Hand-over after the visit to a builder of small machining centres. They lease their machines with service included, so every motor repair is on their account. They need a servo motor with a timing pulley for the two horizontal feed axes: 3,000 motors a year.

**Rating:** 5.6 N m continuous at 2,000 rpm, 17 N m peak, about 1.2 kW, bolted to a steel plate in air of up to 40 °C.

**What stays on the machine**
- Amplifier: 200 V three-phase, 6 A continuous, 18 A for at most 3 s. It has a 5 V serial feedback port and an input for an over-temperature contact. Position within the turn must be known at switch-on.
- Mounting: 130 mm square face, 110 mm bore, four M8 on a 145 mm circle.
- Belt: S5M, 15 mm wide, on 34 teeth, its centreline 30 ± 1 mm in front of the mounting face. It pulls the shaft sideways with up to 700 N.
- Cables: 9.5 mm power and 7.5 mm feedback, arriving over the motor from the belt side. Neither has a connector.

**Room and mass:** at most 210 mm behind the mounting face and 115 mm above the shaft's centre; at most 12 kg, since one fitter lifts it in.

**Environment and service:** coolant spray and swarf, IP65. Bearings should last 30,000 h at full belt pull and rated speed. The feedback unit must be changeable with the motor still bolted up, and the motor itself without cutting a cable.

**Cost:** works cost about 300 euros with the pulley.

We are a medium-sized motor works with machining, pressing, winding, electronics and assembly. Within a day's drive are foundries, die casters, forges, moulders, extruders, sheet-metal shops, platers, heat treaters and rubber converters.

**Design reasoning**

## What belt and amplifier ask

The 34-tooth pulley has a pitch radius of 34 × 5 / 2π = 27.1 mm. Rated torque pulls the belt with 5.6 / 0.0271 = 207 N, peak torque with 628 N. With 700 N on the shaft, the slack side still keeps (700 − 628) / 2 = 36 N at peak, so 700 N is the load case for shaft and bearings.

The amplifier gives 6 A, so the motor must make about 1 N m an ampere. Both axes are horizontal, so there is no brake.

## Filling a 130 mm square

A permanent-magnet rotor with eight poles turns inside twelve wound teeth. The core is 60 mm long, the stator bore 74 mm and the rotor 72 mm, which leaves a gap of 1 mm.

| Choice | Taken | Alternative | Why it loses |
|---|---|---|---|
| Stator body | bare, painted stack | stack in a 5 mm aluminium tube | with the same yoke, the slots lose 5 of their 15 mm depth |
| Winding | one coil on each tooth | overlapping coils | end turns of some 20 mm instead of 7.5 make the motor 215 mm long; limit 210 |
| Front bearing | 6206 | 6205 | 23,000 h; 30,000 asked |
| Pulley seat | 1:10 taper, key, nut | common 22 × 47 locking bush | leaves 1.3 mm under the belt grooves |
| Connection | terminal box | two round connectors | both halves must be bought for cables that have none; that works against the cost aim |
| Gland direction | level, toward the belt | upright | adds 31 mm to 104; limit 115 |
| Rear castings | aluminium | iron | adds about 2 kg, to over 12 |

Each coil has 37 turns of two 0.8 mm wires, and four coils in series make 148 turns a phase. With about 1 mWb a pole, the voltage is 4.44 × 133 Hz × 148 × 0.866 × 0.001 = 76 V a phase at 2,000 rpm, or 131 V between lines. That suits a 200 V supply. Warm magnets and the stagger described below take about 8% off, which leaves about 1 N m an ampere: 6 N m at 6 A, less about 0.3 N m for iron loss and friction. At 6 A the copper carries 6 A/mm².

Twelve slots and eight poles give 24 cogging pulses a turn, 15° apart. The magnets therefore lie in two rows, staggered by half of that, 7.5°. A sheet turned over gives the second row, so one die serves both.

The magnets are 7 mm thick, bonded and wrapped in glass tape. At 2,000 rpm each pulls outward with 0.029 kg × 0.032 m × 209² = 41 N, under 0.1 MPa on its bond.

## Carrying an overhung belt

The belt runs 42.75 mm in front of the front bearing's centre, and the bearings are 101 mm apart. The front one carries 700 × 143.75 / 101 = 996 N, the rear one 296 N. A 6206 rated at 19.5 kN then lasts (19.5 / 0.996)³ million turns, about 62,000 h at 2,000 rpm.

The front bearing is fixed. The rear 6204 slides in its seat against a wave spring, so a warm shaft can grow.

The shaft is C45. Its highest nominal bending stress is at the end of the 22 mm part: 700 N × 22.75 mm / 1,045 mm³ = 15 MPa before the notch effect. If the taper carried nothing, peak torque would load the key to about 60 MPa.

The front shield is grey iron. A 62 mm seat in aluminium would open by about 0.04 mm more than the bearing at 60 K of heating, and the belt's pull could shift the outer ring in it. The lightly loaded rear ring has to slide anyway, so its shield can be aluminium.

## A stack that is also the housing

Five round sheets at each end form a 118 mm spigot that centres the shields. Four M5 tie bolts run from the encoder housing through rear shield and stack into the front shield. The corners are notched to a 125 mm circle so that M8 heads and their key pass.

## Feedback from the rear

The encoder is a unit of its own: hub, two 6802 bearings, magnetic code disc and board. Two tracks of 64 and 63 pole pairs give the position within the turn at switch-on. One M4 screw clamps the hub to the shaft. A 0.3 mm steel leaf stops the body turning and lets it follow the shaft 0.5 mm either way.

The leaf spans 100 mm and passes the housing's bore. With the rear cover off, the encoder comes out while the motor stays on the machine.

## Coolant out, cables in

A lip seal closes the shaft, O-rings close both ends of the encoder housing, and a flat gasket lies under the terminal box. Sealant closes the rims of the metal joints; varnish and paint close the stack.

Three leads rise through a window in the rear shield to a terminal block. Power cores end in ring lugs, the feedback cable in a latched plug. Slack is coiled in the box, so it can be lifted and laid aside with its glands tight. Earth has its own screw in the rear shield.

Three 120 °C switches in series, one on each phase, feed the over-temperature input. They are too slow for 18 A, but in 3 s the copper gains only about 7 K, and then the amplifier cuts back.

## Pieces and processes at 3,000 a year

| Pieces | Material | Process |
|---|---|---|
| Front shield | cast iron | sand casting, turning, drilling |
| Rear shield, encoder housing, rear cover, terminal box | aluminium A380 | die casting, machining |
| Stator, spigot and rotor laminations | M400-50A, 0.5 mm | stamping |
| End insulators, wedges, terminal block | PBT-GF30 V0 | injection moulding |
| Slot liners | PET | die cutting, hot folding |
| Shaft | steel C45 | turning, milling, hardening, grinding |
| Bearing retainer | mild steel S235 | turning |
| Pulley; its flanges | S235; DC01 | turning, hobbing, broaching; pressing |
| Balance rings, gland parts | brass C360 | turning |
| Encoder body; hub | 6061-T6; 7075-T6 | turning |
| Encoder mount | stainless 301 | laser cutting, bending |
| Encoder board | FR4 | etching, placing |
| Gasket; labels | NBR; PET | die cutting |

The thick front shield needs only a pattern, 2 mm of machining stock and draft. The rear castings have thin walls, fins and cored holes, which repay dies at this volume. They carry 1 to 3° of draft and 0.5 mm of stock. Bearings, seals, magnets, code disc, wire, plugs and screws are bought.

## Closing the motor round its magnets

1. Weld the stator stack, insulate, wind, wedge and varnish it.
2. Shrink rings and core on the shaft, bond and wrap the magnets, balance.
3. Fix the front bearing in the open shield, press in the rotor, add circlip and seal.
4. Lower the stator on guide rods, because the magnets pull it sideways.
5. Add spring, rear shield and housing; tighten the tie bolts.
6. Fit encoder, terminal block, cover and box, then the pulley.

## Check against the brief

| Target | Verdict |
|---|---|
| 5.6 N m at 2,000 rpm and 6 A; 17 N m at 18 A | to be tested; the estimates leave only about 0.1 N m; if short, a 38th turn a coil adds 0.16 |
| Continuous duty at 40 °C | to be tested; winding estimated at 110 °C, only 10 K below the switches; if they trip, 130 °C ones must replace them, still within the liners' class F |
| Position at switch-on, over-temperature contact | met: 64/63 tracks, three switches in series; serial protocol and the feedback cable's cores must be confirmed with the builder |
| Mounting face | met: 130 square, 110 pilot, 145 circle |
| Belt line 30 ± 1 mm | met: 29.75, if taper and bore together err by under 0.07 mm in diameter (ten times that along the shaft) |
| 700 N on the shaft | met: about 62 MPa with peak torque and a notch factor of 3; C45 endures some 250 |
| Bearings 30,000 h | shaft bearings met by calculation: about 62,000 h at the front; their grease and the encoder's bearings to be tested, grease life first worked out at running temperature |
| 210 mm behind the face | met: 190, over the cover screws |
| 115 mm above the shaft | met: 104 |
| 12 kg | met: 10.6, estimated |
| IP65 | to be tested |
| Cables from the belt side, none cut at a change | met: glands face the belt, lugs and plug come off in the box |
| Feedback unit changed in place | met for screws and plugs; how the fitter presets the new unit's zero, with two phases holding the rotor, must be settled |
| 300 euros | not costed, quotes and shop times are still to be summed; served by the terminal box, the sand-cast front shield and one rotor die for both rows |

Still open, except the last, which I accept:
- The bare stack relies on varnish and paint to keep coolant out, so scratches need touching up. Whether the coat outlasts coolant and swarf isn't shown; if a trial says no, the stack needs a sealed jacket.
- A 15 mm belt at 628 N must be a high-torque grade. Its rating and the groove form still need checking with the belt maker. If it is too weak, we must ask the builder for a wider belt and widen the pulley.
- The taper holds itself, so removing the pulley takes a puller.

design.py (build123d, millimetres) builds the pieces and their assembly, and ends with product, the parts list, where each made piece names the folder of its shop programs. Its other words: bodies: what moves as one, the first standing still; joins: how the copies of a body hold; joints: a tree, each at 0 in the pose drawn; cables: drawn only; order: each copy with the way it comes from, and how far; show: about six seconds of the product at work; stands: false if it is held, hung or bolted down; mounted: what a wall, door or bench holds; part_of: the larger machine; in_place: wound, tied or threaded where it sits; yearly: how many are made in a year; spec: the ratings, loads, sizes and flows of such a product; drives: what moves each axis; tolerances: datums, sizes and fits that matter, by piece. Part 1 of 3:

FILE: design.py
"""Brushless AC servo motor, 130 frame, 5.6 N m at 2,000 rpm, with a timing pulley.

Pieces that lie round the shaft are built with z along it, toward the rear, and y up.
Names that end in _X are stations along the shaft, counted from the flange face.
"""
from functools import cache
from math import copysign, cos, pi, radians, sin, sqrt, tan

from build123d import *


# Frame
FRAME = 130
HALF = FRAME / 2
FLAT_W, FLAT_EDGE_R = 79, 4
NOTCH_D, NOTCH_ROOT_R = 125, 3
STACK_X, SHIELD_X, HOUSING_X, COVER_X = 36, 91, 127, 173
TIE_Y, TIE_Z = 59.5, 34
TIE_SPOTS = [(i * TIE_Y, j * TIE_Z) for i, j in ((1, 1), (-1, 1), (-1, -1), (1, -1))]
DOWEL_SPOT, DOWEL_D, DOWEL_L, DOWEL_DEPTH, DOWEL_WALL = (22, -60), 4, 10, 6, 0.8  # spring pins ISO 8752
CLEAR = {2.5: 2.9, 3: 3.4, 4: 4.5, 5: 5.5, 8: 9}
DRAFT, CORE_DRAFT, SHORT_DRAFT = 1, 2, 3
SAND_STOCK, DIE_STOCK = 2, 0.5
LEAD_IN, CORED_LEAD_D = 0.5, 3

# Front shield: 130 servo flange, pilot 110 h7, four M8 on a 145 circle
FLANGE_T, FLANGE_CORNER_D = 12, 166
PILOT_D, PILOT_H, MOUNT_PCD = 110, 4, 145
FRONT_ROOM_D, FRONT_BOSS_D, CAST_R = 113, 83, 3
END_TURN_BORE, END_TURN_X = 116, 23  # bored 2.5 clear of the winding
SEAL_BORE, SEAL_D, SEAL_W = 28, 47, 5
SEAL_LIP_D, RELIEF_D, RELIEF_X = 42, 54, 2.5  # the spread circlip (40.5) and a press sleeve pass the lip
FRONT_BEARING, FRONT_BEARING_X = (30, 62, 16), 5  # 6206
RETAINER_X = FRONT_BEARING_X + FRONT_BEARING[2]
RETAINER_D, RETAINER_T, RETAINER_STEP, RETAINER_PLAY, RETAINER_PCD = 82, 5, 2, 0.3, 72
RETAINER_GAP = 0.2  # the retainer bears on the outer ring, which may be 0.12 narrow
FRONT_BOSS_X = RETAINER_X - RETAINER_STEP - RETAINER_GAP
RETAINER_SINK_D, RETAINER_SINK, TIE_THREAD = 8, 8.5, 15
RETAINER_DOWEL_SPOT, RETAINER_CHAMFER = (0, -RETAINER_PCD / 2), 1.5  # the chamfer keeps 2.5 from the end turns

# Stator
SHEET, SPIGOT_SHEETS, SPIGOT_D, SPIGOT_PLAY, REGISTER_DEPTH = 0.5, 5, 118, 0.04, 4.5
STACK_SHEETS = round((SHIELD_X - STACK_X) / SHEET)
CORE_X, CORE_END_X = STACK_X - SPIGOT_SHEETS * SHEET, SHIELD_X + SPIGOT_SHEETS * SHEET
CORE_L = CORE_END_X - CORE_X
TEETH, STATOR_BORE, TOOTH_W, SLOT_MOUTH = 12, 74, 10, 3  # 1.5 T in the teeth, 1.4 T in the yoke
TOOTH_STEP = 360 / TEETH
SHOE_R, SHOE_SLOPE, YOKE_R, SLOT_CORNER_R = 40, 20, 55, 0.5
WELDS, WELD_GROOVE_D = 4, 3
LINER_T, LINER_BEND_R = 0.25, 0.3
WEDGE_BACK_R, WEDGE_W, WEDGE_PLAY, SEPARATOR_T, SEPARATOR_R = 40.9, 9.6, 0.05, 2.2, 54.6
INSULATOR_T, INSULATOR_D, INSULATOR_BORE = 1.5, 116, 75
SKIRT_T, SKIRT_H, SKIRT_PLAY = 1, 2.3, 0.1
GUARD_H, GUARD_R, GUARD_W = 7, (39.5, 55.4), (9.6, 16)
COIL_R, COIL_OVERHANG, NEEDLE_LANE = (41, 54.8), 6, 3
COIL_END_X = CORE_END_X + INSULATOR_T + COIL_OVERHANG
COIL_MID_R = sum(COIL_R) / 2
SWITCH_SIZE, SWITCH_ANGLES = (12, 7, 4), (240, 270, 300)  # one coil of each phase

# Rotor
POLES, STAGGER, ROTOR_D, WRAP_T = 8, 7.5, 72, 0.25
MAGNET_T, MAGNET_EDGE_T, MAGNET_ARC = 7, 2.5, 41.5
ROTOR_CORE_D = ROTOR_D - 2 * (WRAP_T + MAGNET_T)
ROW_L = CORE_L / 2
ROW_SHEETS = round(ROW_L / SHEET)
RIB_W, RIB_H = 1.5, 1
SEAT_D, SEAT_PRESS, CORE_SHRINK, HONING_STOCK = 36, 0.08, 0.04, 0.07
TAB_W, TAB_R, TAB_FLOOR_R, TAB_PLAY = 5, 16, 15.8, 0.05
RING_D, RING_T, BALANCE_PCD, BALANCE_HOLE_D, BALANCE_HOLES = 66, 5, 54, 5, 8

# Shaft: 22 mm end with a 1:10 taper, key DIN 6885 5 x 5, tip M12 x 1.25
TIP_X, TIP_D, TIP_PITCH = -55, 12, 1.25
TIP_RELIEF_D, TIP_RELIEF_W = 10, 2.5
TAPER_X, TAPER_END_X, TAPER_D, TAPER = -35, -11, 22, 0.1
SEAL_SEAT_X, JOURNAL_X, COLLAR_D, BEARING_PRESS = -7, 1, 40, 0.01
CIRCLIP_D, CIRCLIP_T, CIRCLIP_GROOVE_W, CIRCLIP_OUTER_D = 28.6, 1.5, 1.6, 35.6  # DIN 471
SEAT_END_X, REAR_SHOULDER_D, TAIL_X, TAIL_D = 100, 26, 122, 18
STUB_X, STUB_END_X, STUB_D, STUB_PLAY, STUB_THREAD = 135, 146, 9, 0.02, 8
KEY_X, KEY_W, KEY_L, KEY_FLOOR_R = -23, 5, 18, 7.3

# Pulley for a high-torque S5M belt, 15 wide (JIS B 1857): 630 N of pull at peak torque
BELT_PITCH, PULLEY_TEETH, BELT_CORD_DEPTH = 5, 34, 0.48
PITCH_R = BELT_PITCH * PULLEY_TEETH / (2 * pi)
PULLEY_D = round(2 * (PITCH_R - BELT_CORD_DEPTH), 2)
GROOVE_W, GROOVE_DEPTH, GROOVE_FLANK_R, GROOVE_TIP_R, GROOVE_ROOT_R = 3.25, 1.77, 3.31, 0.55, 0.25
PULLEY_X, PULLEY_L, TEETH_W, PULLEY_HUB_D = -41.5, 29.5, 19.5, 38
CHEEK_D, CHEEK_T, CHEEK_FLAT_D, CHEEK_FLARE, CHEEK_BEND_R = 60, 1.2, 53, 12, 4
CHEEK_SEAT_D, CHEEK_PLAY, STAKE_D, STAKE_T = 42, 0.1, 43.2, 0.8
WASHER_SINK_D, WASHER_SINK = 26, 5
TEETH_Z = STAKE_T + CHEEK_T
KEYWAY_R = KEY_FLOOR_R + KEY_W + 0.2

# Rear shield
SHIELD_L = HOUSING_X - SHIELD_X
DECK_H, DECK_W, DECK_X, DECK_END_X, DECK_CORNER_R = 66.5, 70, 99, 171, 4
REAR_ROOM_D, BAY_W, BAY_SPAN, REAR_WALL, DIE_R = 117, 71, 122, 3.5, 1
TIE_BOSS_D, DOWEL_BOSS_D, DECK_BOSS_D, DECK_BOSS_H, CORE_PIN_D = 10, 8, 10, 60, 5.4
REAR_BEARING, REAR_BEARING_X, REAR_BOSS_D, REAR_FLOAT = (20, 47, 14), 107, 56, 0.01  # 6204
SPRING_X, SPRING_END_X = REAR_BEARING_X + REAR_BEARING[2], HOUSING_X - REAR_WALL
WAVE_D, WAVE_BORE, WAVE_T, WAVES, WAVE_SQUEEZE = 46, 39, 0.6, 3, 0.15
TAIL_HOLE_D, WEB_T, WEB_H = 22, 3, 10
NECK_D, NECK_BORE, NECK_H, NECK_PLAY = 106.4, 100, 5.5, 0.06
ORING_BORE, ORING_CORD, ORING_GROOVE_W, ORING_Z = 104, 1.5, 2.1, 2.6
MOUNT_R, MOUNT_BOSS_D, MOUNT_SPREAD = 45, 9, 14
LEAD_X, WINDOW_X, WINDOW_W, WINDOW_FLOOR, WINDOW_CORNER_R = 116, 111, 26, 55, 4.5
SENSOR_HOLE_D, SENSOR_HOLE_R = 6, 44
EARTH_X, EARTH_Y = 117, 22

# Encoder housing
HOUSING_L, HOUSING_D, HOUSING_PLATE_T = COVER_X - HOUSING_X, 116, 3
EAR_D, EAR_L, EAR_T, EAR_SEAT_D = 10.4, 18, 4.5, 11
COVER_PCD, SCREW_RIB_W, COVER_THREAD = 120, 10.5, 8
PLINTH_W, PLINTH_H, PLINTH_EDGE_R = 78, 62.5, 3
FIN_PITCH, FIN_T, FIN_TIP_R, FIN_L, FIN_ROOT_D, FIN_SPAN, SIDE_FINS = 11, 4.4, 1.5, 38.5, 115.8, 129.4, 4
BOTTOM_FINS = 6
PRY_W, PRY_L, PRY_R, PRY_CORNER_R = 6, 3.5, 55, 1.6
NECK_SEAT_L, RIB_CORE_PCD, RIB_CORE_L, RIB_LEAD_D, RIB_LEAD_L = 7, 118, 28, 2.3, 10
PLINTH_CORE_SPOTS, PLINTH_CORE_L = [(side * 33.5, 51) for side in (1, -1)], 22
WELL_W, WELL_X, WELL_END_X, WELL_FLOOR, WELL_CROWN_D, WELL_BOSS_D = 61, 131, 166, 52, 114, 8
HARNESS_X, HARNESS_HOLE_D, HARNESS_WALL = 157, 13, 5.5
SCREEN_X, SCREEN_Y, DECK_THREAD = 134, -23, 8

# Rear cover
COVER_D, COVER_H, COVER_EDGE_R, COVER_EAR_W, COVER_EAR_H = 114.4, 12, 2, 9, 14
COVER_RIBS, COVER_RIB_PITCH, COVER_RIB_T, COVER_RIB_H, COVER_RIB_D, COVER_CROWN_D = 11, 9, 3, 4.5, 110.5, 103
COVER_WALL = 3

# Terminal box
BOX_X, BOX_SCREW_PITCH, BOX_FLANGE_T = 135.5, 60, 5
BOX_W, BOX_H, BOX_CORNER_R, BOX_EDGE_R, BOX_ROOT_R, BOX_FLUTE_D = 58, 35.5, 6.5, 2, 1.5, 9
BOX_WALL, BOX_POCKET_OFFSET, BOX_POCKET = 2.5, 31.3, (20, 3.6, 6.5)
POST_D, POST_H, POST_WEB = 9.4, 26, 6
GLAND_PITCH, GLAND_Z, GLAND_BOSS_D, GLAND_FACE = 31, 18.5, 25, 36.5
GASKET_T, GASKET_SQUEEZE = 2, 0.3  # 1.6 kN a screw
COMB_END_X, COMB_SLOT_W = 121.5, 3
BOX_Z = DECK_H + GASKET_T - GASKET_SQUEEZE
BOX_SPOTS = [(i * BOX_SCREW_PITCH / 2, j * BOX_SCREW_PITCH / 2) for i, j in ((-1, -1), (-1, 1), (1, 1), (1, -1))]
LABEL_T, PLATE_X, PLATE_SIZE = 0.2, 63, (39, 58)
WARNING_X, WARNING_R, WARNING_CORNER_R = 136, 22, 2

# Glands: M20 x 1.5 entry thread (EN 60423)
GLAND_D, GLAND_THREAD = 20, 1.5
GLAND_HEX, GLAND_HEX_T, GLAND_CONE_Z, GLAND_BARREL_Z, GLAND_NECK_D, GLAND_NECK_W = 26, 4.5, 6, 12, 17.7, 2.5
NUT_HEX, LOCK_NUT_T, CAP_NUT_T = 24, 4.5, 12
LOCK_NUT_Z = GLAND_BARREL_Z + GLAND_NECK_W
GLAND_TAIL, GLAND_L, GLAND_BORE = 9, 27.5, 13
GLAND_ORING, GLAND_SEAT_D = (17, 2), 21  # the ring lies in the thread relief
CAP_WALL, CAP_RELIEF_D = 2, 20.4
BUSH_D, BUSH_Z, BUSH_L, BUSH_NOSE = 15, 20, 10.5, 0.5  # the cap nut squeezes it by 1.5
POWER_CABLE_D, SIGNAL_CABLE_D = 9.5, 7.5

# Terminal block
BLOCK_X, BLOCK_Y, BLOCK_L, BLOCK_W, BLOCK_T, BLOCK_CORNER_R = 138, 4, 32.5, 29.5, 2.5, 2.5
BLOCK_SCREW_X, BLOCK_SCREW_PITCH, STRAP_X, STRAP_SIZE = 144, 36, 146, (13, 43.5)
POLE_PITCH, TOWER_L, TOWER_H, BARRIER_L, BARRIER_T, BARRIER_H = 9, 8, 8, 31, 1.6, 15
FEEDBACK_Y, FEEDBACK_SIZE, FEEDBACK_DROP, FEEDBACK_WALL, FEEDBACK_PLUG_OUT = -16, (6, 13, 11), 4.5, 0.8, 5
WING_SPOT, WING_SIZE, FEEDBACK_PLAY, BARB = (155.7, -15), (12, 20), 0.2, 0.5
INSERT_D, INSERT_L = 4, 5
LUG_T, LUG_L, BARREL_D, BARREL_L, BARREL_Z = 0.7, 14, 4, 8, 2.05
LEAD_D, SENSOR_WIRE_D, HARNESS_D = 2.2, 1.1, 4.5
JUMPER_LIFT, JUMPER_PITCH, TAIL_ANGLE = 8, 3.4, 10
LOOP_H, CORE_LOOP_X, CORE_LOOP_D, CORE_RETURN_X, SIGNAL_LOOP_X, SIGNAL_LOOP_D = 98.7, 140, 14, 159, 134.5, 27.4
SWITCH_WIRE_R, SWITCH_WIRE_ANGLE = 38, 4

# Encoder
MOUNT_X = HOUSING_X + NECK_H
LEAF_T, LEAF_H, LEAF_W, LEAF_SPAN, LEAF_WEB_R, LEAF_BEND_R = 0.3, 4.5, 34, 100, 38, 1.2
LEAF_RING_D, LEAF_BORE, LEAF_PCD, LEAF_SLOT_L = 42, 22, 33, 6
LEAF_WINDOW, LEAF_WINDOW_PITCH, LEAF_WINDOW_R, LEAF_FOOT_GAP = (17, 18), 65, 1.5, 12
ENCODER_X = MOUNT_X + LEAF_H
ENCODER_D, ENCODER_L, ENCODER_ROOM_D, ENCODER_FLOOR = 72, 16.3, 58, 11
ENCODER_BOSS_D, ENCODER_BOSS_L = 40, 8.5  # only the boss lies on the leaf
ENCODER_BEARING, ENCODER_LIP_D, ENCODER_LIP_T, ENCODER_THREAD = (15, 24, 5), 22, 1, 7
HUB_SHOULDER_D, HUB_PLATE_D, HUB_PLATE_X, HUB_PILOT_H, HUB_BORE_L = 17.5, 54, 148.5, 1.2, 12
DISC_X, DISC_D, DISC_BORE, DISC_T, BOND_PLAY = 150.5, 56, 40, 1.5, 0.03
BOARD_X, BOARD_T, BOARD_BORE, BOARD_PCD, BOARD_HOLE_D = ENCODER_X + ENCODER_L, 1.6, 20, 65, 2.7
BOARD_TURN = 15  # the signal socket looks toward the box's signal side
SOCKET_R, SOCKET_DEPTH, SOCKET_H, PIN_PITCH, PLUG_OUT = 31.5, 4, 4.2, 1.25, 2.5
HARNESS_CORES, HARNESS_CORE_D, HARNESS_END_R, BIGHT_R, BIGHT_X = 8, 0.9, 49.5, (46, 39), 172


def polar(r, angle):
    return r * cos(radians(angle)), r * sin(radians(angle))


def turned(point, angle):
    return tuple(Vector(*point).rotate(Axis.Z, angle))[:2]


def bolt_circle(d, count, start=0):
    return [polar(d / 2, start + k * 360 / count) for k in range(count)]


def taper_d(x):
    return TAPER_D - TAPER * (TAPER_END_X - x)


MOUNT_SPOTS = bolt_circle(MOUNT_PCD, 4, 45)
RETAINER_SPOTS = bolt_circle(RETAINER_PCD, 4, 45)
COVER_SPOTS = bolt_circle(COVER_PCD, 4, 45)
BALANCE_SPOTS = bolt_circle(BALANCE_PCD, BALANCE_HOLES)
LEAF_SPOTS = bolt_circle(LEAF_PCD, 4, 45)
EAR_ANGLES = [a + side * MOUNT_SPREAD for a in (0, 180) for side in (-1, 1)]
EAR_SPOTS = [polar(MOUNT_R, a) for a in EAR_ANGLES]
BOARD_SPOTS = bolt_circle(BOARD_PCD, 3)
RIM_SPOTS = [turned(spot, BOARD_TURN) for spot in BOARD_SPOTS]
SIGNAL_ANGLE, SENSOR_ANGLE = BOARD_TURN + 90, BOARD_TURN - 90
SENSOR_SPOT = polar(SENSOR_HOLE_R, SENSOR_ANGLE)
POLE_YS = [BLOCK_Y + k * POLE_PITCH for k in (-1, 0, 1)]


# Sketches that several pieces share
def half_section(points):
    """The half section of a turned shape, from (diameter, z) corners."""
    with BuildSketch(Plane.XZ) as section:
        Polygon(*[(d / 2, z) for d, z in points], align=None)
    return section.sketch


def deck(height):
    """A level plane above the shaft: x along the shaft, y across."""
    return Plane((0, height, 0), x_dir=(0, 0, 1), z_dir=(0, 1, 0))


def downward(z):
    return Plane((0, 0, z), x_dir=(-1, 0, 0), z_dir=(0, 0, -1))


def level_face(part, z):
    return part.faces().filter_by(Plane.XY).filter_by_position(Axis.Z, z - 0.01, z + 0.01).sort_by(SortBy.AREA)[-1]


def sharp_corners(sketch):
    edges = sketch.face().outer_wire().order_edges()
    kinks = [edge @ 0 for before, edge in zip([edges[-1], *edges], edges) if (before % 1).get_angle(edge % 0) > 1]
    return [v for v in sketch.vertices() if any((Vector(v) - kink).length < 0.001 for kink in kinks)]


def body_outline(plane=Plane.XY):
    """The square body, its corners notched for the mounting screws and their key."""
    with BuildSketch(plane) as outline:
        RectangleRounded(FRAME, FLAT_W, FLAT_EDGE_R)
        RectangleRounded(FLAT_W, FRAME, FLAT_EDGE_R)
        Circle(NOTCH_D / 2)
        fillet(sharp_corners(outline), NOTCH_ROOT_R)
    return outline.sketch


def slot_side(r, inset=0):
    """A point on a tooth's flank, r from the axis, seen from the slot that lies along +x."""
    return turned((r, -TOOTH_W / 2 - inset), TOOTH_STEP / 2)


def both_sides(points):
    return [*points, *[(x, -y) for x, y in reversed(points)]]


def slot_wall(inset, mouth):
    """The corners of half a slot, inset from the iron: the shoe's tip, its root and the yoke."""
    root = slot_side(SHOE_R + inset * tan(radians(90 - SHOE_SLOPE - TOOTH_STEP / 2) / 2), inset)
    tip = (root[0] - (root[1] - mouth / 2) * tan(radians(SHOE_SLOPE)), mouth / 2)
    return [tip, root, (YOKE_R - inset, root[1] + (YOKE_R - inset - root[0]) * tan(radians(TOOTH_STEP / 2)))]


def slot_outline(wider=0):
    mouth = SLOT_MOUTH + 2 * wider
    with BuildSketch() as slot:
        Polygon(*both_sides([(STATOR_BORE / 2 - 1, mouth / 2), *slot_wall(-wider, mouth)])[::-1], align=None)
        fillet(slot.vertices().sort_by(Axis.X)[-4:], SLOT_CORNER_R + wider)
    return slot.sketch


def stator_opening(bore=STATOR_BORE, wider=0):
    with BuildSketch() as opening:
        Circle(bore / 2)
        with PolarLocations(0, TEETH, TOOTH_STEP / 2):
            add(slot_outline(wider))
    return opening.sketch


# Castings
@cache
def front_shield_casting():
    parting = Plane.XY.offset(-SAND_STOCK)
    with BuildPart() as casting:
        with BuildSketch(parting):
            Circle(FLANGE_CORNER_D)
        extrude(amount=FLANGE_T + SAND_STOCK)
        extrude(body_outline(parting), STACK_X + 2 * SAND_STOCK, taper=DRAFT)
        fillet(level_face(casting, FLANGE_T).inner_wires()[0].edges(), CAST_R)
        with BuildSketch(parting) as flange:
            Rectangle(FRAME, FRAME)
            Circle(FLANGE_CORNER_D / 2, mode=Mode.INTERSECT)
            fillet(flange.vertices(), CAST_R)
        extrude(amount=FRAME / 2, taper=DRAFT + 0.05, mode=Mode.INTERSECT)
        with BuildSketch(downward(-SAND_STOCK)):
            Circle(PILOT_D / 2 + SAND_STOCK)
        extrude(amount=PILOT_H, taper=SHORT_DRAFT)
        fillet(level_face(casting, -SAND_STOCK).inner_wires()[0].edges(), CAST_R)
        # Room for the end turns round the bearing boss, and the cored bearing seat
        top, boss, floor, lean = STACK_X + SAND_STOCK, FRONT_BOSS_X + SAND_STOCK, FRONT_BEARING_X + SAND_STOCK, 2 * tan(radians(CORE_DRAFT))
        cored = FRONT_BEARING[1] - 2 * SAND_STOCK
        with BuildSketch(Plane.XZ) as room:
            Polygon(*[(d / 2, z) for d, z in [(0, floor), (cored - lean * (boss - floor), floor), (cored, boss), (FRONT_BOSS_D, boss),
                                             (FRONT_BOSS_D + lean * (boss - FLANGE_T), FLANGE_T), (FRONT_ROOM_D - lean * (top - FLANGE_T), FLANGE_T),
                                             (FRONT_ROOM_D, top), (0, top)]], align=None)
            fillet([v for v in room.vertices() if v.X > 1 and v.Y < boss - 1], CAST_R)
        revolve(axis=Axis.Z, mode=Mode.SUBTRACT)
    return casting.part


FRONT_BORE = [(FRONT_BEARING[1] + 2 * LEAD_IN, FRONT_BOSS_X), (FRONT_BEARING[1], FRONT_BOSS_X - LEAD_IN), (FRONT_BEARING[1], FRONT_BEARING_X),
              (RELIEF_D, FRONT_BEARING_X), (RELIEF_D, RELIEF_X), (SEAL_LIP_D, RELIEF_X)]
SEAL_SEAT = [(SEAL_D + 2 * LEAD_IN, -PILOT_H), (SEAL_D, LEAD_IN - PILOT_H), (SEAL_D, SEAL_W - PILOT_H), (SEAL_LIP_D, SEAL_W - PILOT_H)]
PILOT = [(PILOT_D - 2 * LEAD_IN, -PILOT_H), (PILOT_D, LEAD_IN - PILOT_H), (PILOT_D, 0)]


def register(z, way):
    """The recess in a shield that takes the stack's spigot."""
    return [(SPIGOT_D + 2 * LEAD_IN, z), (SPIGOT_D, z + way * LEAD_IN), (SPIGOT_D, z + way * REGISTER_DEPTH)]


def neck(z, way):
    """A spigot that enters the encoder housing, from its tip to its root."""
    d = NECK_D - NECK_PLAY
    return [(d - 2 * LEAD_IN, z + way * NECK_H), (d, z + way * (NECK_H - LEAD_IN)), (d, z)]


def oring_groove(z):
    return half_section([(ORING_BORE, z - ORING_GROOVE_W / 2), (NECK_D, z - ORING_GROOVE_W / 2), (NECK_D, z + ORING_GROOVE_W / 2), (ORING_BORE, z + ORING_GROOVE_W / 2)])


def turned_away(profile, z):
    """All that lies between a turned outside profile and the level z."""
    return half_section([(0, z), (0, profile[0][1]), *profile, (2 * FRAME, profile[-1][1]), (2 * FRAME, z)])


FRONT_REGISTER = [*register(STACK_X, -1), (END_TURN_BORE, STACK_X - REGISTER_DEPTH), (END_TURN_BORE, END_TURN_X)]


def make_front_shield():
    with BuildPart() as shield:
        add(front_shield_casting())
        split(bisect_by=Plane.XY.offset(STACK_X), keep=Keep.BOTTOM)
        revolve(turned_away(PILOT, -2 * PILOT_H), Axis.Z, mode=Mode.SUBTRACT)
        clear = FRONT_BOSS_D + 2 * CAST_R
        revolve(half_section([(0, STACK_X), *FRONT_REGISTER, (clear, END_TURN_X), (clear, FRONT_BOSS_X), *FRONT_BORE, *SEAL_SEAT[::-1], (0, -PILOT_H)]),
                Axis.Z, mode=Mode.SUBTRACT)
        with Locations(*MOUNT_SPOTS):
            Hole(CLEAR[8] / 2)
        with Locations(downward(-PILOT_H)), Locations(*RETAINER_SPOTS):
            CounterBoreHole(CLEAR[4] / 2, RETAINER_SINK_D / 2, RETAINER_SINK)
        with Locations(Plane.XY.offset(STACK_X)):
            with Locations(*TIE_SPOTS):
                Hole(5 / 2, TIE_THREAD)
            with Locations(DOWEL_SPOT):
                Hole(DOWEL_D / 2, DOWEL_DEPTH)
        with Locations((*RETAINER_DOWEL_SPOT, FRONT_BOSS_X)):
            Hole(DOWEL_D / 2, DOWEL_DEPTH)
    return shield.part


@cache
def rear_shield_casting():
    back, floor, boss = SHIELD_L + DIE_STOCK, SHIELD_L - REAR_WALL, REAR_BEARING_X - SHIELD_X
    with BuildPart() as room:
        with BuildSketch(Plane.XY.offset(-DIE_STOCK)) as mouth:
            Rectangle(BAY_SPAN, BAY_W)
            Rectangle(BAY_W, BAY_SPAN)
            Circle(REAR_ROOM_D / 2)
            with Locations(*TIE_SPOTS):
                Circle(TIE_BOSS_D / 2, mode=Mode.SUBTRACT)
            with Locations(DOWEL_SPOT):
                Circle(DOWEL_BOSS_D / 2, mode=Mode.SUBTRACT)
            with Locations((0, DECK_BOSS_H)), GridLocations(BOX_SCREW_PITCH + DECK_BOSS_D, 0, 2, 1):
                SlotCenterToCenter(DECK_BOSS_D - 2, DECK_BOSS_D, mode=Mode.SUBTRACT)
            fillet(sharp_corners(mouth), 2.5 * DIE_R)
        extrude(amount=floor + DIE_STOCK)
        draft(room.faces().sort_by(Axis.Z)[1:-1], Plane.XY.offset(-DIE_STOCK), CORE_DRAFT)
        with BuildSketch(downward(floor)):
            Circle(REAR_BOSS_D / 2)
        extrude(amount=floor - boss, taper=CORE_DRAFT, mode=Mode.SUBTRACT)
        fillet(room.edges().group_by(Axis.Z)[-1], DIE_R)
        with BuildSketch(downward(floor)), PolarLocations((REAR_BOSS_D + REAR_ROOM_D) / 4, 4, 45):
            Rectangle((REAR_ROOM_D - REAR_BOSS_D) / 2 + WEB_T, WEB_T)
        extrude(amount=WEB_H, taper=CORE_DRAFT, mode=Mode.SUBTRACT)
        with BuildSketch(Plane.XY.offset(boss)):
            Circle(REAR_BEARING[1] / 2 - DIE_STOCK)
        extrude(amount=floor - boss - DIE_STOCK, taper=CORE_DRAFT)
    with BuildPart() as pad:
        with BuildSketch(Plane.XY.offset(back)), Locations((0, DECK_H + 2 * DIE_STOCK)):
            Rectangle(DECK_W, FLAT_EDGE_R + 1, align=(Align.CENTER, Align.MAX))
        extrude(amount=DECK_X - SHIELD_X - back, taper=DRAFT)
        fillet(pad.faces().sort_by(Axis.Z)[0].edges().sort_by(SortBy.LENGTH)[:2], DECK_CORNER_R)
    with BuildPart() as casting:
        extrude(body_outline(downward(back)), back + DIE_STOCK, taper=DRAFT)
        add(pad.part)
        add(room.part, mode=Mode.SUBTRACT)
        with BuildSketch(Plane.XY.offset(-DIE_STOCK)), Locations(*TIE_SPOTS):
            Circle((CLEAR[5] - DIE_STOCK) / 2)
        extrude(amount=back + DIE_STOCK, taper=DRAFT, mode=Mode.SUBTRACT)
        # The deck's bosses are cored from both ends, up to the box screws
        screw = SHIELD_DECK_SPOTS[0][0]
        for plane, depth in ((Plane.XY.offset(-DIE_STOCK), screw + DIE_STOCK), (downward(back), back - screw)):
            with BuildSketch(plane), Locations((0, DECK_BOSS_H)), GridLocations(BOX_SCREW_PITCH + CORE_PIN_D / 2, 0, 2, 1):
                SlotCenterToCenter(CORE_PIN_D / 2, CORE_PIN_D - DIE_STOCK)
            extrude(amount=depth - 4, taper=CORE_DRAFT, mode=Mode.SUBTRACT)
        for z, way in ((-DIE_STOCK, 1), (back, -1)):
            with BuildSketch(Plane((*DOWEL_SPOT, z), z_dir=(0, 0, way))):
                Circle(CORED_LEAD_D / 2)
            extrude(amount=DOWEL_DEPTH + DIE_STOCK, taper=CORE_DRAFT, mode=Mode.SUBTRACT)
        revolve(cast_neck(back, 1), Axis.Z)
        with BuildSketch(Plane.XY.offset(back)), Locations(*[Rot(0, 0, a) * Pos(MOUNT_R + 1.5, 0) for a in EAR_ANGLES]):
            RectangleRounded(MOUNT_BOSS_D + 3, MOUNT_BOSS_D, CAST_R)
        extrude(amount=NECK_H, taper=SHORT_DRAFT)
    return casting.part


def cast_neck(z, way):
    lean = 2 * NECK_H * tan(radians(SHORT_DRAFT))
    return half_section([(NECK_BORE - lean, z), (NECK_D + 2 * DIE_STOCK + lean, z), (NECK_D + 2 * DIE_STOCK, z + way * NECK_H), (NECK_BORE, z + way * NECK_H)])


REAR_BORE = [(d, x - SHIELD_X) for d, x in [(REAR_BEARING[1] + 2 * LEAD_IN, REAR_BEARING_X), (REAR_BEARING[1] + REAR_FLOAT, REAR_BEARING_X + LEAD_IN),
                                           (REAR_BEARING[1] + REAR_FLOAT, SPRING_END_X), (TAIL_HOLE_D, SPRING_END_X), (TAIL_HOLE_D, HOUSING_X + 1)]]
SHIELD_DECK_SPOTS = [(BOX_X + x - SHIELD_X, y) for x, y in BOX_SPOTS[:2]]
EARTH_SPOT = (EARTH_X - SHIELD_X, EARTH_Y)


def make_rear_shield():
    with BuildPart() as shield:
        add(rear_shield_casting())
        split(bisect_by=Plane.XY)
        split(bisect_by=deck(DECK_H), keep=Keep.BOTTOM)
        revolve(turned_away(neck(SHIELD_L, 1), SHIELD_L + 2 * NECK_H), Axis.Z, mode=Mode.SUBTRACT)
        revolve(oring_groove(SHIELD_L + ORING_Z), Axis.Z, mode=Mode.SUBTRACT)
        revolve(half_section([(0, 0), *register(0, 1), (REAR_BORE[0][0], REGISTER_DEPTH), *REAR_BORE, (0, REAR_BORE[-1][1])]), Axis.Z, mode=Mode.SUBTRACT)
        with Locations(*TIE_SPOTS):
            Hole(CLEAR[5] / 2)
        with Locations((*DOWEL_SPOT, 0), (*DOWEL_SPOT, SHIELD_L)):
            Cylinder(DOWEL_D / 2, 2 * DOWEL_DEPTH, mode=Mode.SUBTRACT)
        with Locations(*EAR_SPOTS):
            Hole(3 / 2)
        with Locations(SENSOR_SPOT):
            Hole(SENSOR_HOLE_D / 2)
        with Locations(deck(DECK_H)), Locations(*SHIELD_DECK_SPOTS, EARTH_SPOT):
            Hole(4 / 2, DECK_THREAD)
        # A window, open upward and to the rear: the leads pass it with their lugs on as the shield slides home
        with BuildSketch(deck(WINDOW_FLOOR)), Locations((WINDOW_X - SHIELD_X, BLOCK_Y)):
            RectangleRounded(SHIELD_L, WINDOW_W, WINDOW_CORNER_R, align=(Align.MIN, Align.CENTER))
        extrude(amount=DECK_H - WINDOW_FLOOR, mode=Mode.SUBTRACT)
    return shield.part


HOUSING_DECK_SPOTS = [(BOX_X + x - HOUSING_X, y) for x, y in BOX_SPOTS[2:]]
BLOCK_SPOTS = [(BLOCK_SCREW_X - HOUSING_X, BLOCK_Y + side * BLOCK_SCREW_PITCH / 2) for side in (-1, 1)]
SCREEN_SPOT = (SCREEN_X - HOUSING_X, SCREEN_Y)
HARNESS_SEAT = Plane((*polar(WELL_CROWN_D / 2, SIGNAL_ANGLE), HARNESS_X - HOUSING_X), x_dir=(0, 0, 1), z_dir=(*polar(1, SIGNAL_ANGLE), 0))
CAST_DECK_H = DECK_H + DIE_STOCK + HOUSING_L * tan(radians(DRAFT))


@cache
def housing_well():
    """The wiring well under the terminal box, which a slide forms."""
    with BuildPart() as well:
        with BuildSketch(deck(CAST_DECK_H)), Locations(((WELL_X + WELL_END_X) / 2 - HOUSING_X, 0)):
            RectangleRounded(WELL_END_X - WELL_X, WELL_W, 2)
        extrude(amount=WELL_FLOOR - CAST_DECK_H, taper=SHORT_DRAFT)
        Cylinder(WELL_CROWN_D / 2, 2 * HOUSING_L, mode=Mode.SUBTRACT)
        height = CAST_DECK_H - WELL_FLOOR
        with Locations(deck(WELL_FLOOR + height / 2)), Locations(*HOUSING_DECK_SPOTS, *BLOCK_SPOTS, SCREEN_SPOT):
            Cone(WELL_BOSS_D / 2 + height * tan(radians(SHORT_DRAFT)), WELL_BOSS_D / 2, height, mode=Mode.SUBTRACT)
        with BuildSketch(deck(CAST_DECK_H)), Locations(*HOUSING_DECK_SPOTS):
            Circle(CORED_LEAD_D / 2)
        extrude(amount=-3 * CORED_LEAD_D, taper=CORE_DRAFT)
    return well.part


def housing_bore():
    """The cored bore: two cones that meet in the middle."""
    mouth = NECK_D - 2 * DIE_STOCK
    return [(mouth, -DIE_STOCK), (mouth - HOUSING_L * tan(radians(CORE_DRAFT)), HOUSING_L / 2), (mouth, HOUSING_L + DIE_STOCK)]


def core_pins(plane, spots, depth, d=CORE_PIN_D):
    with BuildPart() as cores:
        with BuildSketch(plane), Locations(*spots):
            Circle(d / 2)
        extrude(amount=depth, taper=DRAFT)
    return cores.part


def front_cores():
    """Pins that core out the plinth's shoulders and the screw ribs."""
    parting = Plane.XY.offset(-DIE_STOCK)
    return [core_pins(parting, PLINTH_CORE_SPOTS, PLINTH_CORE_L), core_pins(parting, bolt_circle(RIB_CORE_PCD, 4, 45), RIB_CORE_L)]


@cache
def encoder_housing_casting():
    parting = Plane.XY.offset(-DIE_STOCK)
    with BuildPart() as pad:
        with BuildSketch(parting), Locations((0, CAST_DECK_H)):
            Rectangle(DECK_W + 1, DECK_THREAD, align=(Align.CENTER, Align.MAX))
        extrude(amount=DECK_END_X - HOUSING_X + DIE_STOCK, taper=DRAFT)
        fillet(pad.faces().sort_by(Axis.Z)[-1].edges().sort_by(SortBy.LENGTH)[:2], DECK_CORNER_R)
    with BuildPart() as casting:
        # Barrel with its four screw ribs and the plinth
        with BuildSketch(parting) as barrel:
            Circle(HOUSING_D / 2)
            with Locations((0, PLINTH_H / 2)):
                RectangleRounded(PLINTH_W, PLINTH_H, PLINTH_EDGE_R)
            for angle in (45, -45):
                SlotCenterToCenter(COVER_PCD, SCREW_RIB_W, angle)
            fillet(sharp_corners(barrel), DIE_R)
        extrude(amount=HOUSING_L + 2 * DIE_STOCK, taper=DRAFT)
        # Cooling fins on both sides and below
        reach = FIN_SPAN / 4
        with BuildSketch(parting) as finned:
            Circle(FIN_ROOT_D / 2)
            with GridLocations(FIN_SPAN - reach, FIN_PITCH, 2, SIDE_FINS):
                RectangleRounded(reach, FIN_T, FIN_TIP_R)
            with Locations((0, (reach - FIN_SPAN) / 2)), GridLocations(FIN_PITCH, 0, BOTTOM_FINS, 1):
                RectangleRounded(FIN_T, reach, FIN_TIP_R)
            fillet(sharp_corners(finned), DIE_R)
        fins = extrude(amount=FIN_L + DIE_STOCK, mode=Mode.PRIVATE).solid()
        add(fins.draft(fins.faces().sort_by(Axis.Z)[1:-1], parting, DRAFT))
        add(pad.part)
        # Plate and tie bolt ears
        extrude(body_outline(parting), HOUSING_PLATE_T + DIE_STOCK, taper=DRAFT)
        with BuildSketch(parting), GridLocations(2 * TIE_Y - EAR_L, 2 * TIE_Z, 2, 2):
            SlotCenterToCenter(EAR_L, EAR_D)
        extrude(amount=EAR_T + 2 * DIE_STOCK, taper=DRAFT)
        # Bore, well and cored holes
        revolve(half_section([(0, -DIE_STOCK), *housing_bore(), (0, HOUSING_L + DIE_STOCK)]), Axis.Z, mode=Mode.SUBTRACT)
        add(housing_well(), mode=Mode.SUBTRACT)
        back = downward(HOUSING_L + DIE_STOCK)
        add([*front_cores(), core_pins(back, PLINTH_CORE_SPOTS, PLINTH_CORE_L), core_pins(back, COVER_SPOTS, RIB_LEAD_L, RIB_LEAD_D)], mode=Mode.SUBTRACT)
    return casting.part


def neck_seat(z, way):
    """A bore of the encoder housing, with the lead-in for its O-ring."""
    return [(NECK_D + 2 * LEAD_IN, z), (NECK_D, z + way * 2 * LEAD_IN), (NECK_D, z + way * NECK_SEAT_L)]


def make_encoder_housing():
    with BuildPart() as housing:
        add(encoder_housing_casting())
        split(bisect_by=Plane.XY)
        split(bisect_by=Plane.XY.offset(HOUSING_L), keep=Keep.BOTTOM)
        split(bisect_by=deck(DECK_H), keep=Keep.BOTTOM)
        for z, way in ((0, 1), (HOUSING_L, -1)):
            revolve(half_section([(0, z), *neck_seat(z, way), (0, z + way * NECK_SEAT_L)]), Axis.Z, mode=Mode.SUBTRACT)
        with Locations(*TIE_SPOTS):
            Hole(CLEAR[5] / 2)
        with BuildSketch(Plane.XY.offset(EAR_T)), Locations(*TIE_SPOTS):
            Circle(EAR_SEAT_D / 2)
        extrude(amount=2 * DIE_STOCK, mode=Mode.SUBTRACT)
        with Locations(Plane.XY.offset(HOUSING_L)), Locations(*COVER_SPOTS):
            Hole(3 / 2, COVER_THREAD)
        with Locations(DOWEL_SPOT):
            Cylinder(DOWEL_D / 2, 2 * DOWEL_DEPTH, mode=Mode.SUBTRACT)
        with Locations(deck(DECK_H)):
            with Locations(*HOUSING_DECK_SPOTS):
                Hole(4 / 2, DECK_THREAD)
            with Locations(*BLOCK_SPOTS, SCREEN_SPOT):
                Hole(3 / 2, DECK_THREAD)
        with Locations(HARNESS_SEAT):
            Hole(HARNESS_HOLE_D / 2, 2 * HARNESS_WALL)
        # Notches to lever the cover off
        with BuildSketch(Plane.XY.offset(HOUSING_L)), PolarLocations(PRY_R + PRY_W / 2, 2):
            RectangleRounded(PRY_W, PRY_W, PRY_CORNER_R)
        extrude(amount=-PRY_L, mode=Mode.SUBTRACT)
    return housing.part


def cover_room():
    lean = 2 * (NECK_H + DIE_STOCK + COVER_H - COVER_WALL) * tan(radians(SHORT_DRAFT))
    with BuildPart() as room:
        revolve(half_section([(0, -NECK_H - DIE_STOCK), (NECK_BORE, -NECK_H - DIE_STOCK), (NECK_BORE - lean, COVER_H - COVER_WALL), (0, COVER_H - COVER_WALL)]), Axis.Z)
        fillet(room.faces().sort_by(Axis.Z)[-1].edges(), 1.5)
    return room.part


@cache
def rear_cover_casting():
    root, crown = COVER_H - 1, COVER_H + COVER_RIB_H
    with BuildPart() as ribs:
        with BuildSketch(Plane.XZ) as section:
            with Locations((0, root)), GridLocations(COVER_RIB_PITCH, 0, COVER_RIBS, 1):
                Trapezoid(COVER_RIB_T, crown - root, 90 - SHORT_DRAFT, align=(Align.CENTER, Align.MIN))
            with Locations((0, root)):
                Rectangle(COVER_D, COVER_H - root, align=(Align.CENTER, Align.MIN))
            fillet([v for v in section.vertices() if abs(v.X) < COVER_D / 2 - 1], DIE_R)
        extrude(amount=COVER_D, both=True)
        revolve(half_section([(0, root), (COVER_RIB_D, root), (COVER_CROWN_D, crown + 1), (0, crown + 1)]), Axis.Z, mode=Mode.INTERSECT)
    with BuildPart() as casting:
        with BuildSketch(Plane.XY.offset(-DIE_STOCK)):
            Circle(COVER_D / 2)
        extrude(amount=COVER_H + DIE_STOCK, taper=CORE_DRAFT)
        fillet(casting.faces().sort_by(Axis.Z)[-1].edges(), COVER_EDGE_R)
        with BuildSketch(Plane.XY.offset(-DIE_STOCK)), PolarLocations((COVER_PCD - COVER_EAR_W) / 2, 4, 45):
            SlotCenterToCenter(COVER_EAR_W, COVER_EAR_W)
        extrude(amount=COVER_EAR_H + DIE_STOCK, taper=CORE_DRAFT)
        add(ribs.part)
        revolve(cast_neck(-DIE_STOCK, -1), Axis.Z)
        add(cover_room(), mode=Mode.SUBTRACT)
        with BuildSketch(downward(COVER_EAR_H)), Locations(*COVER_SPOTS):
            Circle(CORED_LEAD_D / 2)
        extrude(amount=3 * CORED_LEAD_D, taper=CORE_DRAFT, mode=Mode.SUBTRACT)
    return casting.part


def make_rear_cover():
    with BuildPart() as cover:
        add(rear_cover_casting())
        revolve(turned_away(neck(0, -1), -2 * NECK_H), Axis.Z, mode=Mode.SUBTRACT)
        revolve(oring_groove(-ORING_Z), Axis.Z, mode=Mode.SUBTRACT)
        with Locations(*COVER_SPOTS):
            Hole(CLEAR[3] / 2)
    return cover.part


GLAND_SPOTS = [(y, GLAND_Z) for y in (-GLAND_PITCH / 2, GLAND_PITCH / 2)]
GLAND_HOLE_L = GLAND_FACE - BOX_W / 2 + BOX_CORNER_R


def box_room():
    with BuildPart() as room:
        with BuildSketch(Plane.XY.offset(-DIE_STOCK)):
            RectangleRounded(BOX_W - 2 * BOX_WALL, BOX_W - 2 * BOX_WALL, BOX_CORNER_R - BOX_WALL)
        extrude(amount=BOX_H - BOX_WALL + DIE_STOCK, taper=1.5 * DRAFT)
        fillet(room.faces().sort_by(Axis.Z)[-1].edges(), DIE_R)
        # Cores in the posts and under the gland bosses
        with BuildSketch(Plane.XY.offset(-DIE_STOCK)), Locations(*BOX_SPOTS[:2]):
            Circle((CLEAR[4] - DIE_STOCK) / 2)
        extrude(amount=POST_H / 2, taper=CORE_DRAFT)
        with BuildSketch(Plane.XY.offset(-DIE_STOCK)), Locations((-BOX_POCKET_OFFSET, 0)), GridLocations(0, GLAND_PITCH, 1, 2):
            SlotOverall(*BOX_POCKET[:2], rotation=90)
        extrude(amount=BOX_POCKET[2], taper=SHORT_DRAFT)
    return room.part


def gland_cores():
    with BuildPart() as cores:
        with BuildSketch(Plane.YZ.offset(-GLAND_FACE - DIE_STOCK)), Locations(*GLAND_SPOTS):
            Circle((GLAND_D - GLAND_THREAD) / 2 - DIE_STOCK)
        extrude(amount=GLAND_HOLE_L, taper=SHORT_DRAFT)
    return cores.part


@cache
def box_outside():
    parting = Plane.XY.offset(-DIE_STOCK)
    with BuildPart() as box:
        with BuildSketch(parting):
            RectangleRounded(BOX_W, BOX_W, BOX_CORNER_R)
        extrude(amount=BOX_H + DIE_STOCK, taper=DRAFT)
        fillet(box.faces().sort_by(Axis.Z)[-1].edges(), BOX_EDGE_R)
        with BuildSketch(parting):
            RectangleRounded(DECK_W, DECK_W, DECK_CORNER_R)
        extrude(amount=BOX_FLANGE_T + DIE_STOCK, taper=DRAFT)
        fillet(level_face(box, BOX_FLANGE_T).inner_wires()[0].edges(), BOX_ROOT_R)
        fillet(level_face(box, BOX_FLANGE_T).outer_wire().edges(), 0.6)
        # Flutes down the rear corners clear the screws' washers
        with BuildSketch(Plane.XY.offset(BOX_FLANGE_T)), Locations(*BOX_SPOTS[2:]):
            Circle(BOX_FLUTE_D / 2)
        extrude(amount=BOX_H, taper=-1.5 * DRAFT, mode=Mode.SUBTRACT)
        # Tall posts lift the front screws clear of the glands
        with Locations(parting), Locations(*BOX_SPOTS[:2]):
            Cone(POST_D / 2 + (POST_H + DIE_STOCK) * tan(radians(DRAFT)), POST_D / 2, POST_H + DIE_STOCK, align=(Align.CENTER, Align.CENTER, Align.MIN))
        with BuildSketch(parting), PolarLocations(BOX_SCREW_PITCH / sqrt(2) - POST_D / 2, 2, 135, 180):
            Rectangle(POST_WEB, POST_WEB)
        extrude(amount=POST_H + DIE_STOCK, taper=DRAFT)
        # Gland bosses, drawn down to the parting
        x, y = polar(GLAND_BOSS_D / 2, CORE_DRAFT)
        foot = x + (y + GLAND_Z + DIE_STOCK) * tan(radians(CORE_DRAFT))
        with BuildSketch(mode=Mode.PRIVATE) as boss:
            with BuildLine():
                Polyline((-x, y), (-foot, -GLAND_Z - DIE_STOCK), (foot, -GLAND_Z - DIE_STOCK), (x, y))
                ThreePointArc((x, y), (0, GLAND_BOSS_D / 2), (-x, y))
            make_face()
        with BuildSketch(Plane.YZ.offset(-GLAND_FACE - DIE_STOCK)), Locations(*GLAND_SPOTS):
            add(boss.sketch)
        extrude(amount=GLAND_HOLE_L - BOX_WALL)
    return box.part


def make_terminal_box():
    with BuildPart() as box:
        add(box_outside())
        add(box_room(), mode=Mode.SUBTRACT)
        split(bisect_by=Plane.XY)
        split(bisect_by=Plane.YZ.offset(-GLAND_FACE))
        with BuildSketch(Plane.YZ.offset(-GLAND_FACE)), Locations(*GLAND_SPOTS):
            Circle(GLAND_D / 2)
        extrude(amount=GLAND_HOLE_L, mode=Mode.SUBTRACT)
        with Locations(Plane.YZ.offset(-GLAND_FACE)), Locations(*GLAND_SPOTS):
            Cylinder(GLAND_SEAT_D / 2, 2 * GLAND_NECK_W, mode=Mode.SUBTRACT)
            Cone(GLAND_SEAT_D / 2 + 2 * LEAD_IN, GLAND_SEAT_D / 2, 2 * LEAD_IN, mode=Mode.SUBTRACT)
        with Locations(*BOX_SPOTS):
            Hole(CLEAR[4] / 2)
    return box.part


# Stator
def make_stator_lamination():
    with BuildPart() as sheet:
        with BuildSketch():
            add(body_outline())
            add(stator_opening(), mode=Mode.SUBTRACT)
            with Locations(*TIE_SPOTS):
                Circle(CLEAR[5] / 2, mode=Mode.SUBTRACT)
            with Locations(DOWEL_SPOT, turned(DOWEL_SPOT, 180)):
                Circle(DOWEL_D / 2, mode=Mode.SUBTRACT)
        extrude(amount=SHEET)
    return sheet.part


def make_spigot_lamination():
    """Its slots are wider by the end insulator's skirts; the welds lie in grooves under the rim."""
    with BuildPart() as sheet:
        with BuildSketch():
            Circle((SPIGOT_D - SPIGOT_PLAY) / 2)
            add(stator_opening(wider=SKIRT_T + SKIRT_PLAY), mode=Mode.SUBTRACT)
            with PolarLocations(SPIGOT_D / 2, WELDS):
                Circle(WELD_GROOVE_D / 2, mode=Mode.SUBTRACT)
        extrude(amount=SHEET)
    return sheet.part


def make_end_insulator():
    with BuildPart() as insulator:
        with BuildSketch():
            Circle(INSULATOR_D / 2)
            add(stator_opening(INSULATOR_BORE), mode=Mode.SUBTRACT)
        extrude(amount=INSULATOR_T)
        # Skirts enter each slot behind the liner: 3.8 of creepage from the end turns to the iron
        with BuildSketch():
            add(stator_opening(wider=SKIRT_T))
            add(stator_opening(INSULATOR_BORE), mode=Mode.SUBTRACT)
        extrude(amount=SKIRT_H, dir=(0, 0, -1))
        # Guards hold each coil's end turns in from both sides
        with BuildSketch(Plane.XY.offset(INSULATOR_T)):
            for r, width in zip(GUARD_R, GUARD_W):
                with PolarLocations(r + INSULATOR_T / 2, TEETH):
                    Rectangle(INSULATOR_T, width)
        extrude(amount=GUARD_H, taper=DRAFT)
    return insulator.part


LINER_L = CORE_L + 2 * INSULATOR_T


def liner_fold(inset):
    """The liner's corners, inset from the iron; its lips fold under the shoes as far as the slot's mouth."""
    return both_sides(slot_wall(inset, SLOT_MOUTH + 2 * (LINER_T - inset) * sin(radians(SHOE_SLOPE))))


def make_slot_liner():
    with BuildPart() as liner:
        with BuildSketch():
            with BuildLine():
                outer, inner = liner_fold(0), liner_fold(LINER_T)
                FilletPolyline(*outer, radius=LINER_BEND_R + LINER_T)
                FilletPolyline(*inner, radius=LINER_BEND_R)
                Line(outer[0], inner[0])
                Line(outer[-1], inner[-1])
            make_face()
        extrude(amount=LINER_L, dir=(0, 0, 1))
    return liner.part


def make_slot_wedge():
    """The head shuts the slot and laps each lip of the liner by 3.5; the stem fills the needle's lane and parts the two phases."""
    lap = [slot_wall(LINER_T + WEDGE_PLAY, width)[0] for width in (SLOT_MOUTH, WEDGE_W)]
    tip = SEPARATOR_T / 2 - (SEPARATOR_R - WEDGE_BACK_R) * tan(radians(DRAFT))
    with BuildPart() as wedge:
        with BuildSketch():
            Polygon(*both_sides([*lap, (WEDGE_BACK_R, WEDGE_W / 2), (WEDGE_BACK_R, SEPARATOR_T / 2), (SEPARATOR_R, tip)])[::-1], align=None)
        extrude(amount=LINER_L)
    return wedge.part


def make_coil():
    """37 turns of two 0.8 wires, needle-wound in layers: copper is 47% of the 79 mm2 beside the lane."""
    half_step = radians(TOOTH_STEP / 2)
    with BuildPart() as coil:
        for r in COIL_R:
            with BuildSketch(Plane.YZ.offset(r)):
                RectangleRounded(2 * r * tan(half_step) - NEEDLE_LANE / cos(half_step), LINER_L + 2 * COIL_OVERHANG, COIL_OVERHANG)
        loft(ruled=True)
        for side in (1, -1):
            split(bisect_by=Plane.YZ.rotated((0, 0, side * TOOTH_STEP / 2)).offset(YOKE_R - LINER_T), keep=Keep.BOTTOM)
        Box(FRAME, TOOTH_W + 2 * LINER_T, LINER_L, mode=Mode.SUBTRACT)
    return coil.part


def make_thermal_switch():
    with BuildPart() as switch:
        Box(*SWITCH_SIZE, align=(Align.CENTER, Align.CENTER, Align.MIN))
        fillet(switch.edges().filter_by(Axis.X), 1)
    return switch.part


# Rotor
def step(d, start, end, stock=0):
    """(diameter, x) corners of a chamfered step of a shaft, with stock on its diameter."""
    return [(d - 2 * LEAD_IN, start), (d + stock, start + copysign(LEAD_IN + stock / 2, end - start)), (d + stock, end)]


COLLAR_END_X = CORE_X - RING_T

FRONT_JOURNAL_D, REAR_JOURNAL_D, CORE_SEAT_D = FRONT_BEARING[0] + BEARING_PRESS, REAR_BEARING[0] + BEARING_PRESS, SEAT_D + SEAT_PRESS


def shaft_front(stock=0):
    return [(TIP_D - 2, TIP_X), (TIP_D, TIP_X + 1), (TIP_D, TAPER_X), (taper_d(TAPER_X) + stock, TAPER_X), (TAPER_D + stock, TAPER_END_X), (TAPER_D + stock, SEAL_SEAT_X),
            *step(SEAL_BORE, SEAL_SEAT_X, JOURNAL_X, stock), *step(FRONT_JOURNAL_D, JOURNAL_X, RETAINER_X, stock), *step(COLLAR_D, RETAINER_X, COLLAR_END_X)]


def shaft_rear(stock=0):
    return [*step(STUB_D - STUB_PLAY, STUB_END_X, STUB_X, stock), *step(TAIL_D, STUB_X, TAIL_X), *step(REAR_JOURNAL_D, TAIL_X, REAR_BEARING_X, stock),
            *step(REAR_SHOULDER_D, REAR_BEARING_X, SEAT_END_X), *step(CORE_SEAT_D, SEAT_END_X, COLLAR_END_X, stock)]


def groove(d, z, width):
    return half_section([(d, z), (d + 6, z), (d + 6, z + width), (d, z + width)])


def make_shaft():
    with BuildPart() as shaft:
        revolve(half_section([(0, TIP_X), *shaft_front(), *shaft_rear()[::-1], (0, STUB_END_X)]), Axis.Z)
        revolve(groove(TIP_RELIEF_D, TAPER_X - TIP_RELIEF_W, TIP_RELIEF_W), Axis.Z, mode=Mode.SUBTRACT)
        revolve(groove(CIRCLIP_D, FRONT_BEARING_X - CIRCLIP_GROOVE_W, CIRCLIP_GROOVE_W), Axis.Z, mode=Mode.SUBTRACT)
        with BuildSketch(deck(KEY_FLOOR_R)), Locations((KEY_X, 0)):
            SlotOverall(KEY_L, KEY_W)
        extrude(amount=KEY_W, mode=Mode.SUBTRACT)
        # Keyway for the tabs of the rotor sheets, open to the rear
        with BuildSketch(deck(TAB_FLOOR_R)):
            SlotCenterPoint(((CORE_X + SEAT_END_X) / 2, 0), (SEAT_END_X, 0), TAB_W)
        extrude(amount=TAB_W, mode=Mode.SUBTRACT)
        with Locations((0, 0, STUB_END_X)):
            Hole(4 / 2, STUB_THREAD)
    return shaft.part


POLE_START = 90 + STAGGER / 2  # half the stagger off the tab, so that a sheet turned over gives the other row


def make_rotor_lamination():
    with BuildPart() as sheet:
        with BuildSketch():
            Circle(ROTOR_CORE_D / 2)
            with PolarLocations(ROTOR_CORE_D / 2, POLES, POLE_START + 180 / POLES):
                RectangleRounded(2 * RIB_H, RIB_W, 0.3)
            Circle((CORE_SEAT_D - CORE_SHRINK) / 2, mode=Mode.SUBTRACT)
            with Locations((0, TAB_R + TAB_W / 2)):
                RectangleRounded(TAB_W - TAB_PLAY, TAB_W, 0.3)
        extrude(amount=SHEET)
    return sheet.part


def make_magnet():
    r, a = ROTOR_CORE_D / 2, MAGNET_ARC / 2
    with BuildPart() as magnet:
        with BuildSketch():
            with BuildLine():
                seat = ThreePointArc(polar(r, a), (r, 0), polar(r, -a))
                crown = ThreePointArc(polar(r + MAGNET_EDGE_T, -a), (r + MAGNET_T, 0), polar(r + MAGNET_EDGE_T, a))
                Line(seat @ 1, crown @ 0)
                Line(crown @ 1, seat @ 0)
            make_face()
        extrude(amount=ROW_L, dir=(0, 0, 1))
    return magnet.part


def make_balance_ring():
    with BuildPart() as ring:
        add(make_ring(SEAT_D, RING_D, RING_T))
        chamfer(ring.edges().filter_by(GeomType.CIRCLE), LEAD_IN)
        with Locations(*BALANCE_SPOTS):
            Hole(BALANCE_HOLE_D / 2)
    return ring.part


RETAINER_SEAT_D = FRONT_BEARING[1] + RETAINER_PLAY
RETAINER_BORE = [(RETAINER_SEAT_D + 2 * LEAD_IN, 0), (RETAINER_SEAT_D, LEAD_IN), (RETAINER_SEAT_D, RETAINER_STEP), (RELIEF_D, RETAINER_STEP)]
RETAINER_BACK = [(RETAINER_D, RETAINER_T - RETAINER_CHAMFER), (RETAINER_D - 2 * RETAINER_CHAMFER, RETAINER_T)]


def make_bearing_retainer():
    with BuildPart() as retainer:
        revolve(half_section([*RETAINER_BORE[::-1], *step(RETAINER_D, 0, RETAINER_T)[:2], *RETAINER_BACK, (RELIEF_D, RETAINER_T)]), Axis.Z)
        with Locations(*RETAINER_SPOTS):
            Hole(4 / 2)
        with Locations(RETAINER_DOWEL_SPOT):
            Hole(CLEAR[DOWEL_D] / 2)
    return retainer.part


# Pulley
def toothed_outline():
    """S5M grooves: each flank is an arc about a point of the pitch line; tips and roots are rounded."""
    with BuildSketch() as one_groove:
        for side, mode in ((1, Mode.ADD), (-1, Mode.INTERSECT)):
            with Locations((PITCH_R, side * (GROOVE_FLANK_R - GROOVE_W / 2))):
                Circle(GROOVE_FLANK_R, mode=mode)
        with Locations((PULLEY_D / 2, 0)):
            Rectangle(2 * GROOVE_DEPTH, BELT_PITCH, mode=Mode.INTERSECT)
        fillet(one_groove.vertices().group_by(Axis.X)[0], GROOVE_ROOT_R)
    with BuildSketch() as outline:
        Circle(PULLEY_D / 2)
        with PolarLocations(0, PULLEY_TEETH):
            add(one_groove.sketch, mode=Mode.SUBTRACT)
        fillet(sharp_corners(outline), GROOVE_TIP_R)
    return outline.sketch


PULLEY_BORE = [(taper_d(PULLEY_X + PULLEY_L) + 2 * LEAD_IN, PULLEY_L), (taper_d(PULLEY_X + PULLEY_L - LEAD_IN), PULLEY_L - LEAD_IN),
               (taper_d(PULLEY_X + WASHER_SINK), WASHER_SINK)]
WASHER_SEAT = [(WASHER_SINK_D, 0), (WASHER_SINK_D, WASHER_SINK)]


def pulley_outside(lip_d):
    back = TEETH_Z + TEETH_W
    lip = back + CHEEK_T
    corners = [(PULLEY_HUB_D - 2 * LEAD_IN, PULLEY_L), (PULLEY_HUB_D, PULLEY_L - LEAD_IN), (PULLEY_HUB_D, lip + STAKE_T), (lip_d, lip + STAKE_T), (lip_d, lip), (CHEEK_SEAT_D, lip),
               (CHEEK_SEAT_D, back), (PULLEY_D, back), (PULLEY_D, TEETH_Z), (CHEEK_SEAT_D, TEETH_Z), (CHEEK_SEAT_D, STAKE_T), (lip_d, STAKE_T), (lip_d, 0)]
    return list(dict.fromkeys(corners))


def make_pulley(lip_d=STAKE_D):
    """Both seats are rolled over the flanges to lip_d."""
    with BuildPart() as pulley:
        revolve(half_section([*pulley_outside(lip_d), *WASHER_SEAT, *PULLEY_BORE[::-1]]), Axis.Z)
        extrude(toothed_outline(), PULLEY_L, dir=(0, 0, 1), mode=Mode.INTERSECT)
        Box(KEYWAY_R, KEY_W, PULLEY_L, align=(Align.MIN, Align.CENTER, Align.MIN), mode=Mode.SUBTRACT)
    return pulley.part


def cheek_face(z, reach):
    """One face of a pulley flange, z above the belt's side: flat, then flared over reach."""
    knee = CHEEK_FLAT_D / 2 - z * tan(radians(CHEEK_FLARE / 2))
    return [(knee, z), tuple(Vector(knee, z) + Vector(polar(reach - z * tan(radians(CHEEK_FLARE / 2)), CHEEK_FLARE)))[:2]]


def cheek_section(bore, reach):
    with BuildSketch(Plane.XZ) as section:
        with BuildLine():
            inner, outer = [[(bore / 2, z), *cheek_face(z, reach)] for z in (0, CHEEK_T)]
            FilletPolyline(*inner, radius=CHEEK_BEND_R + CHEEK_T)
            FilletPolyline(*outer, radius=CHEEK_BEND_R)
            Line(inner[0], outer[0])
            Line(inner[-1], outer[-1])
        make_face()
    return section.sketch
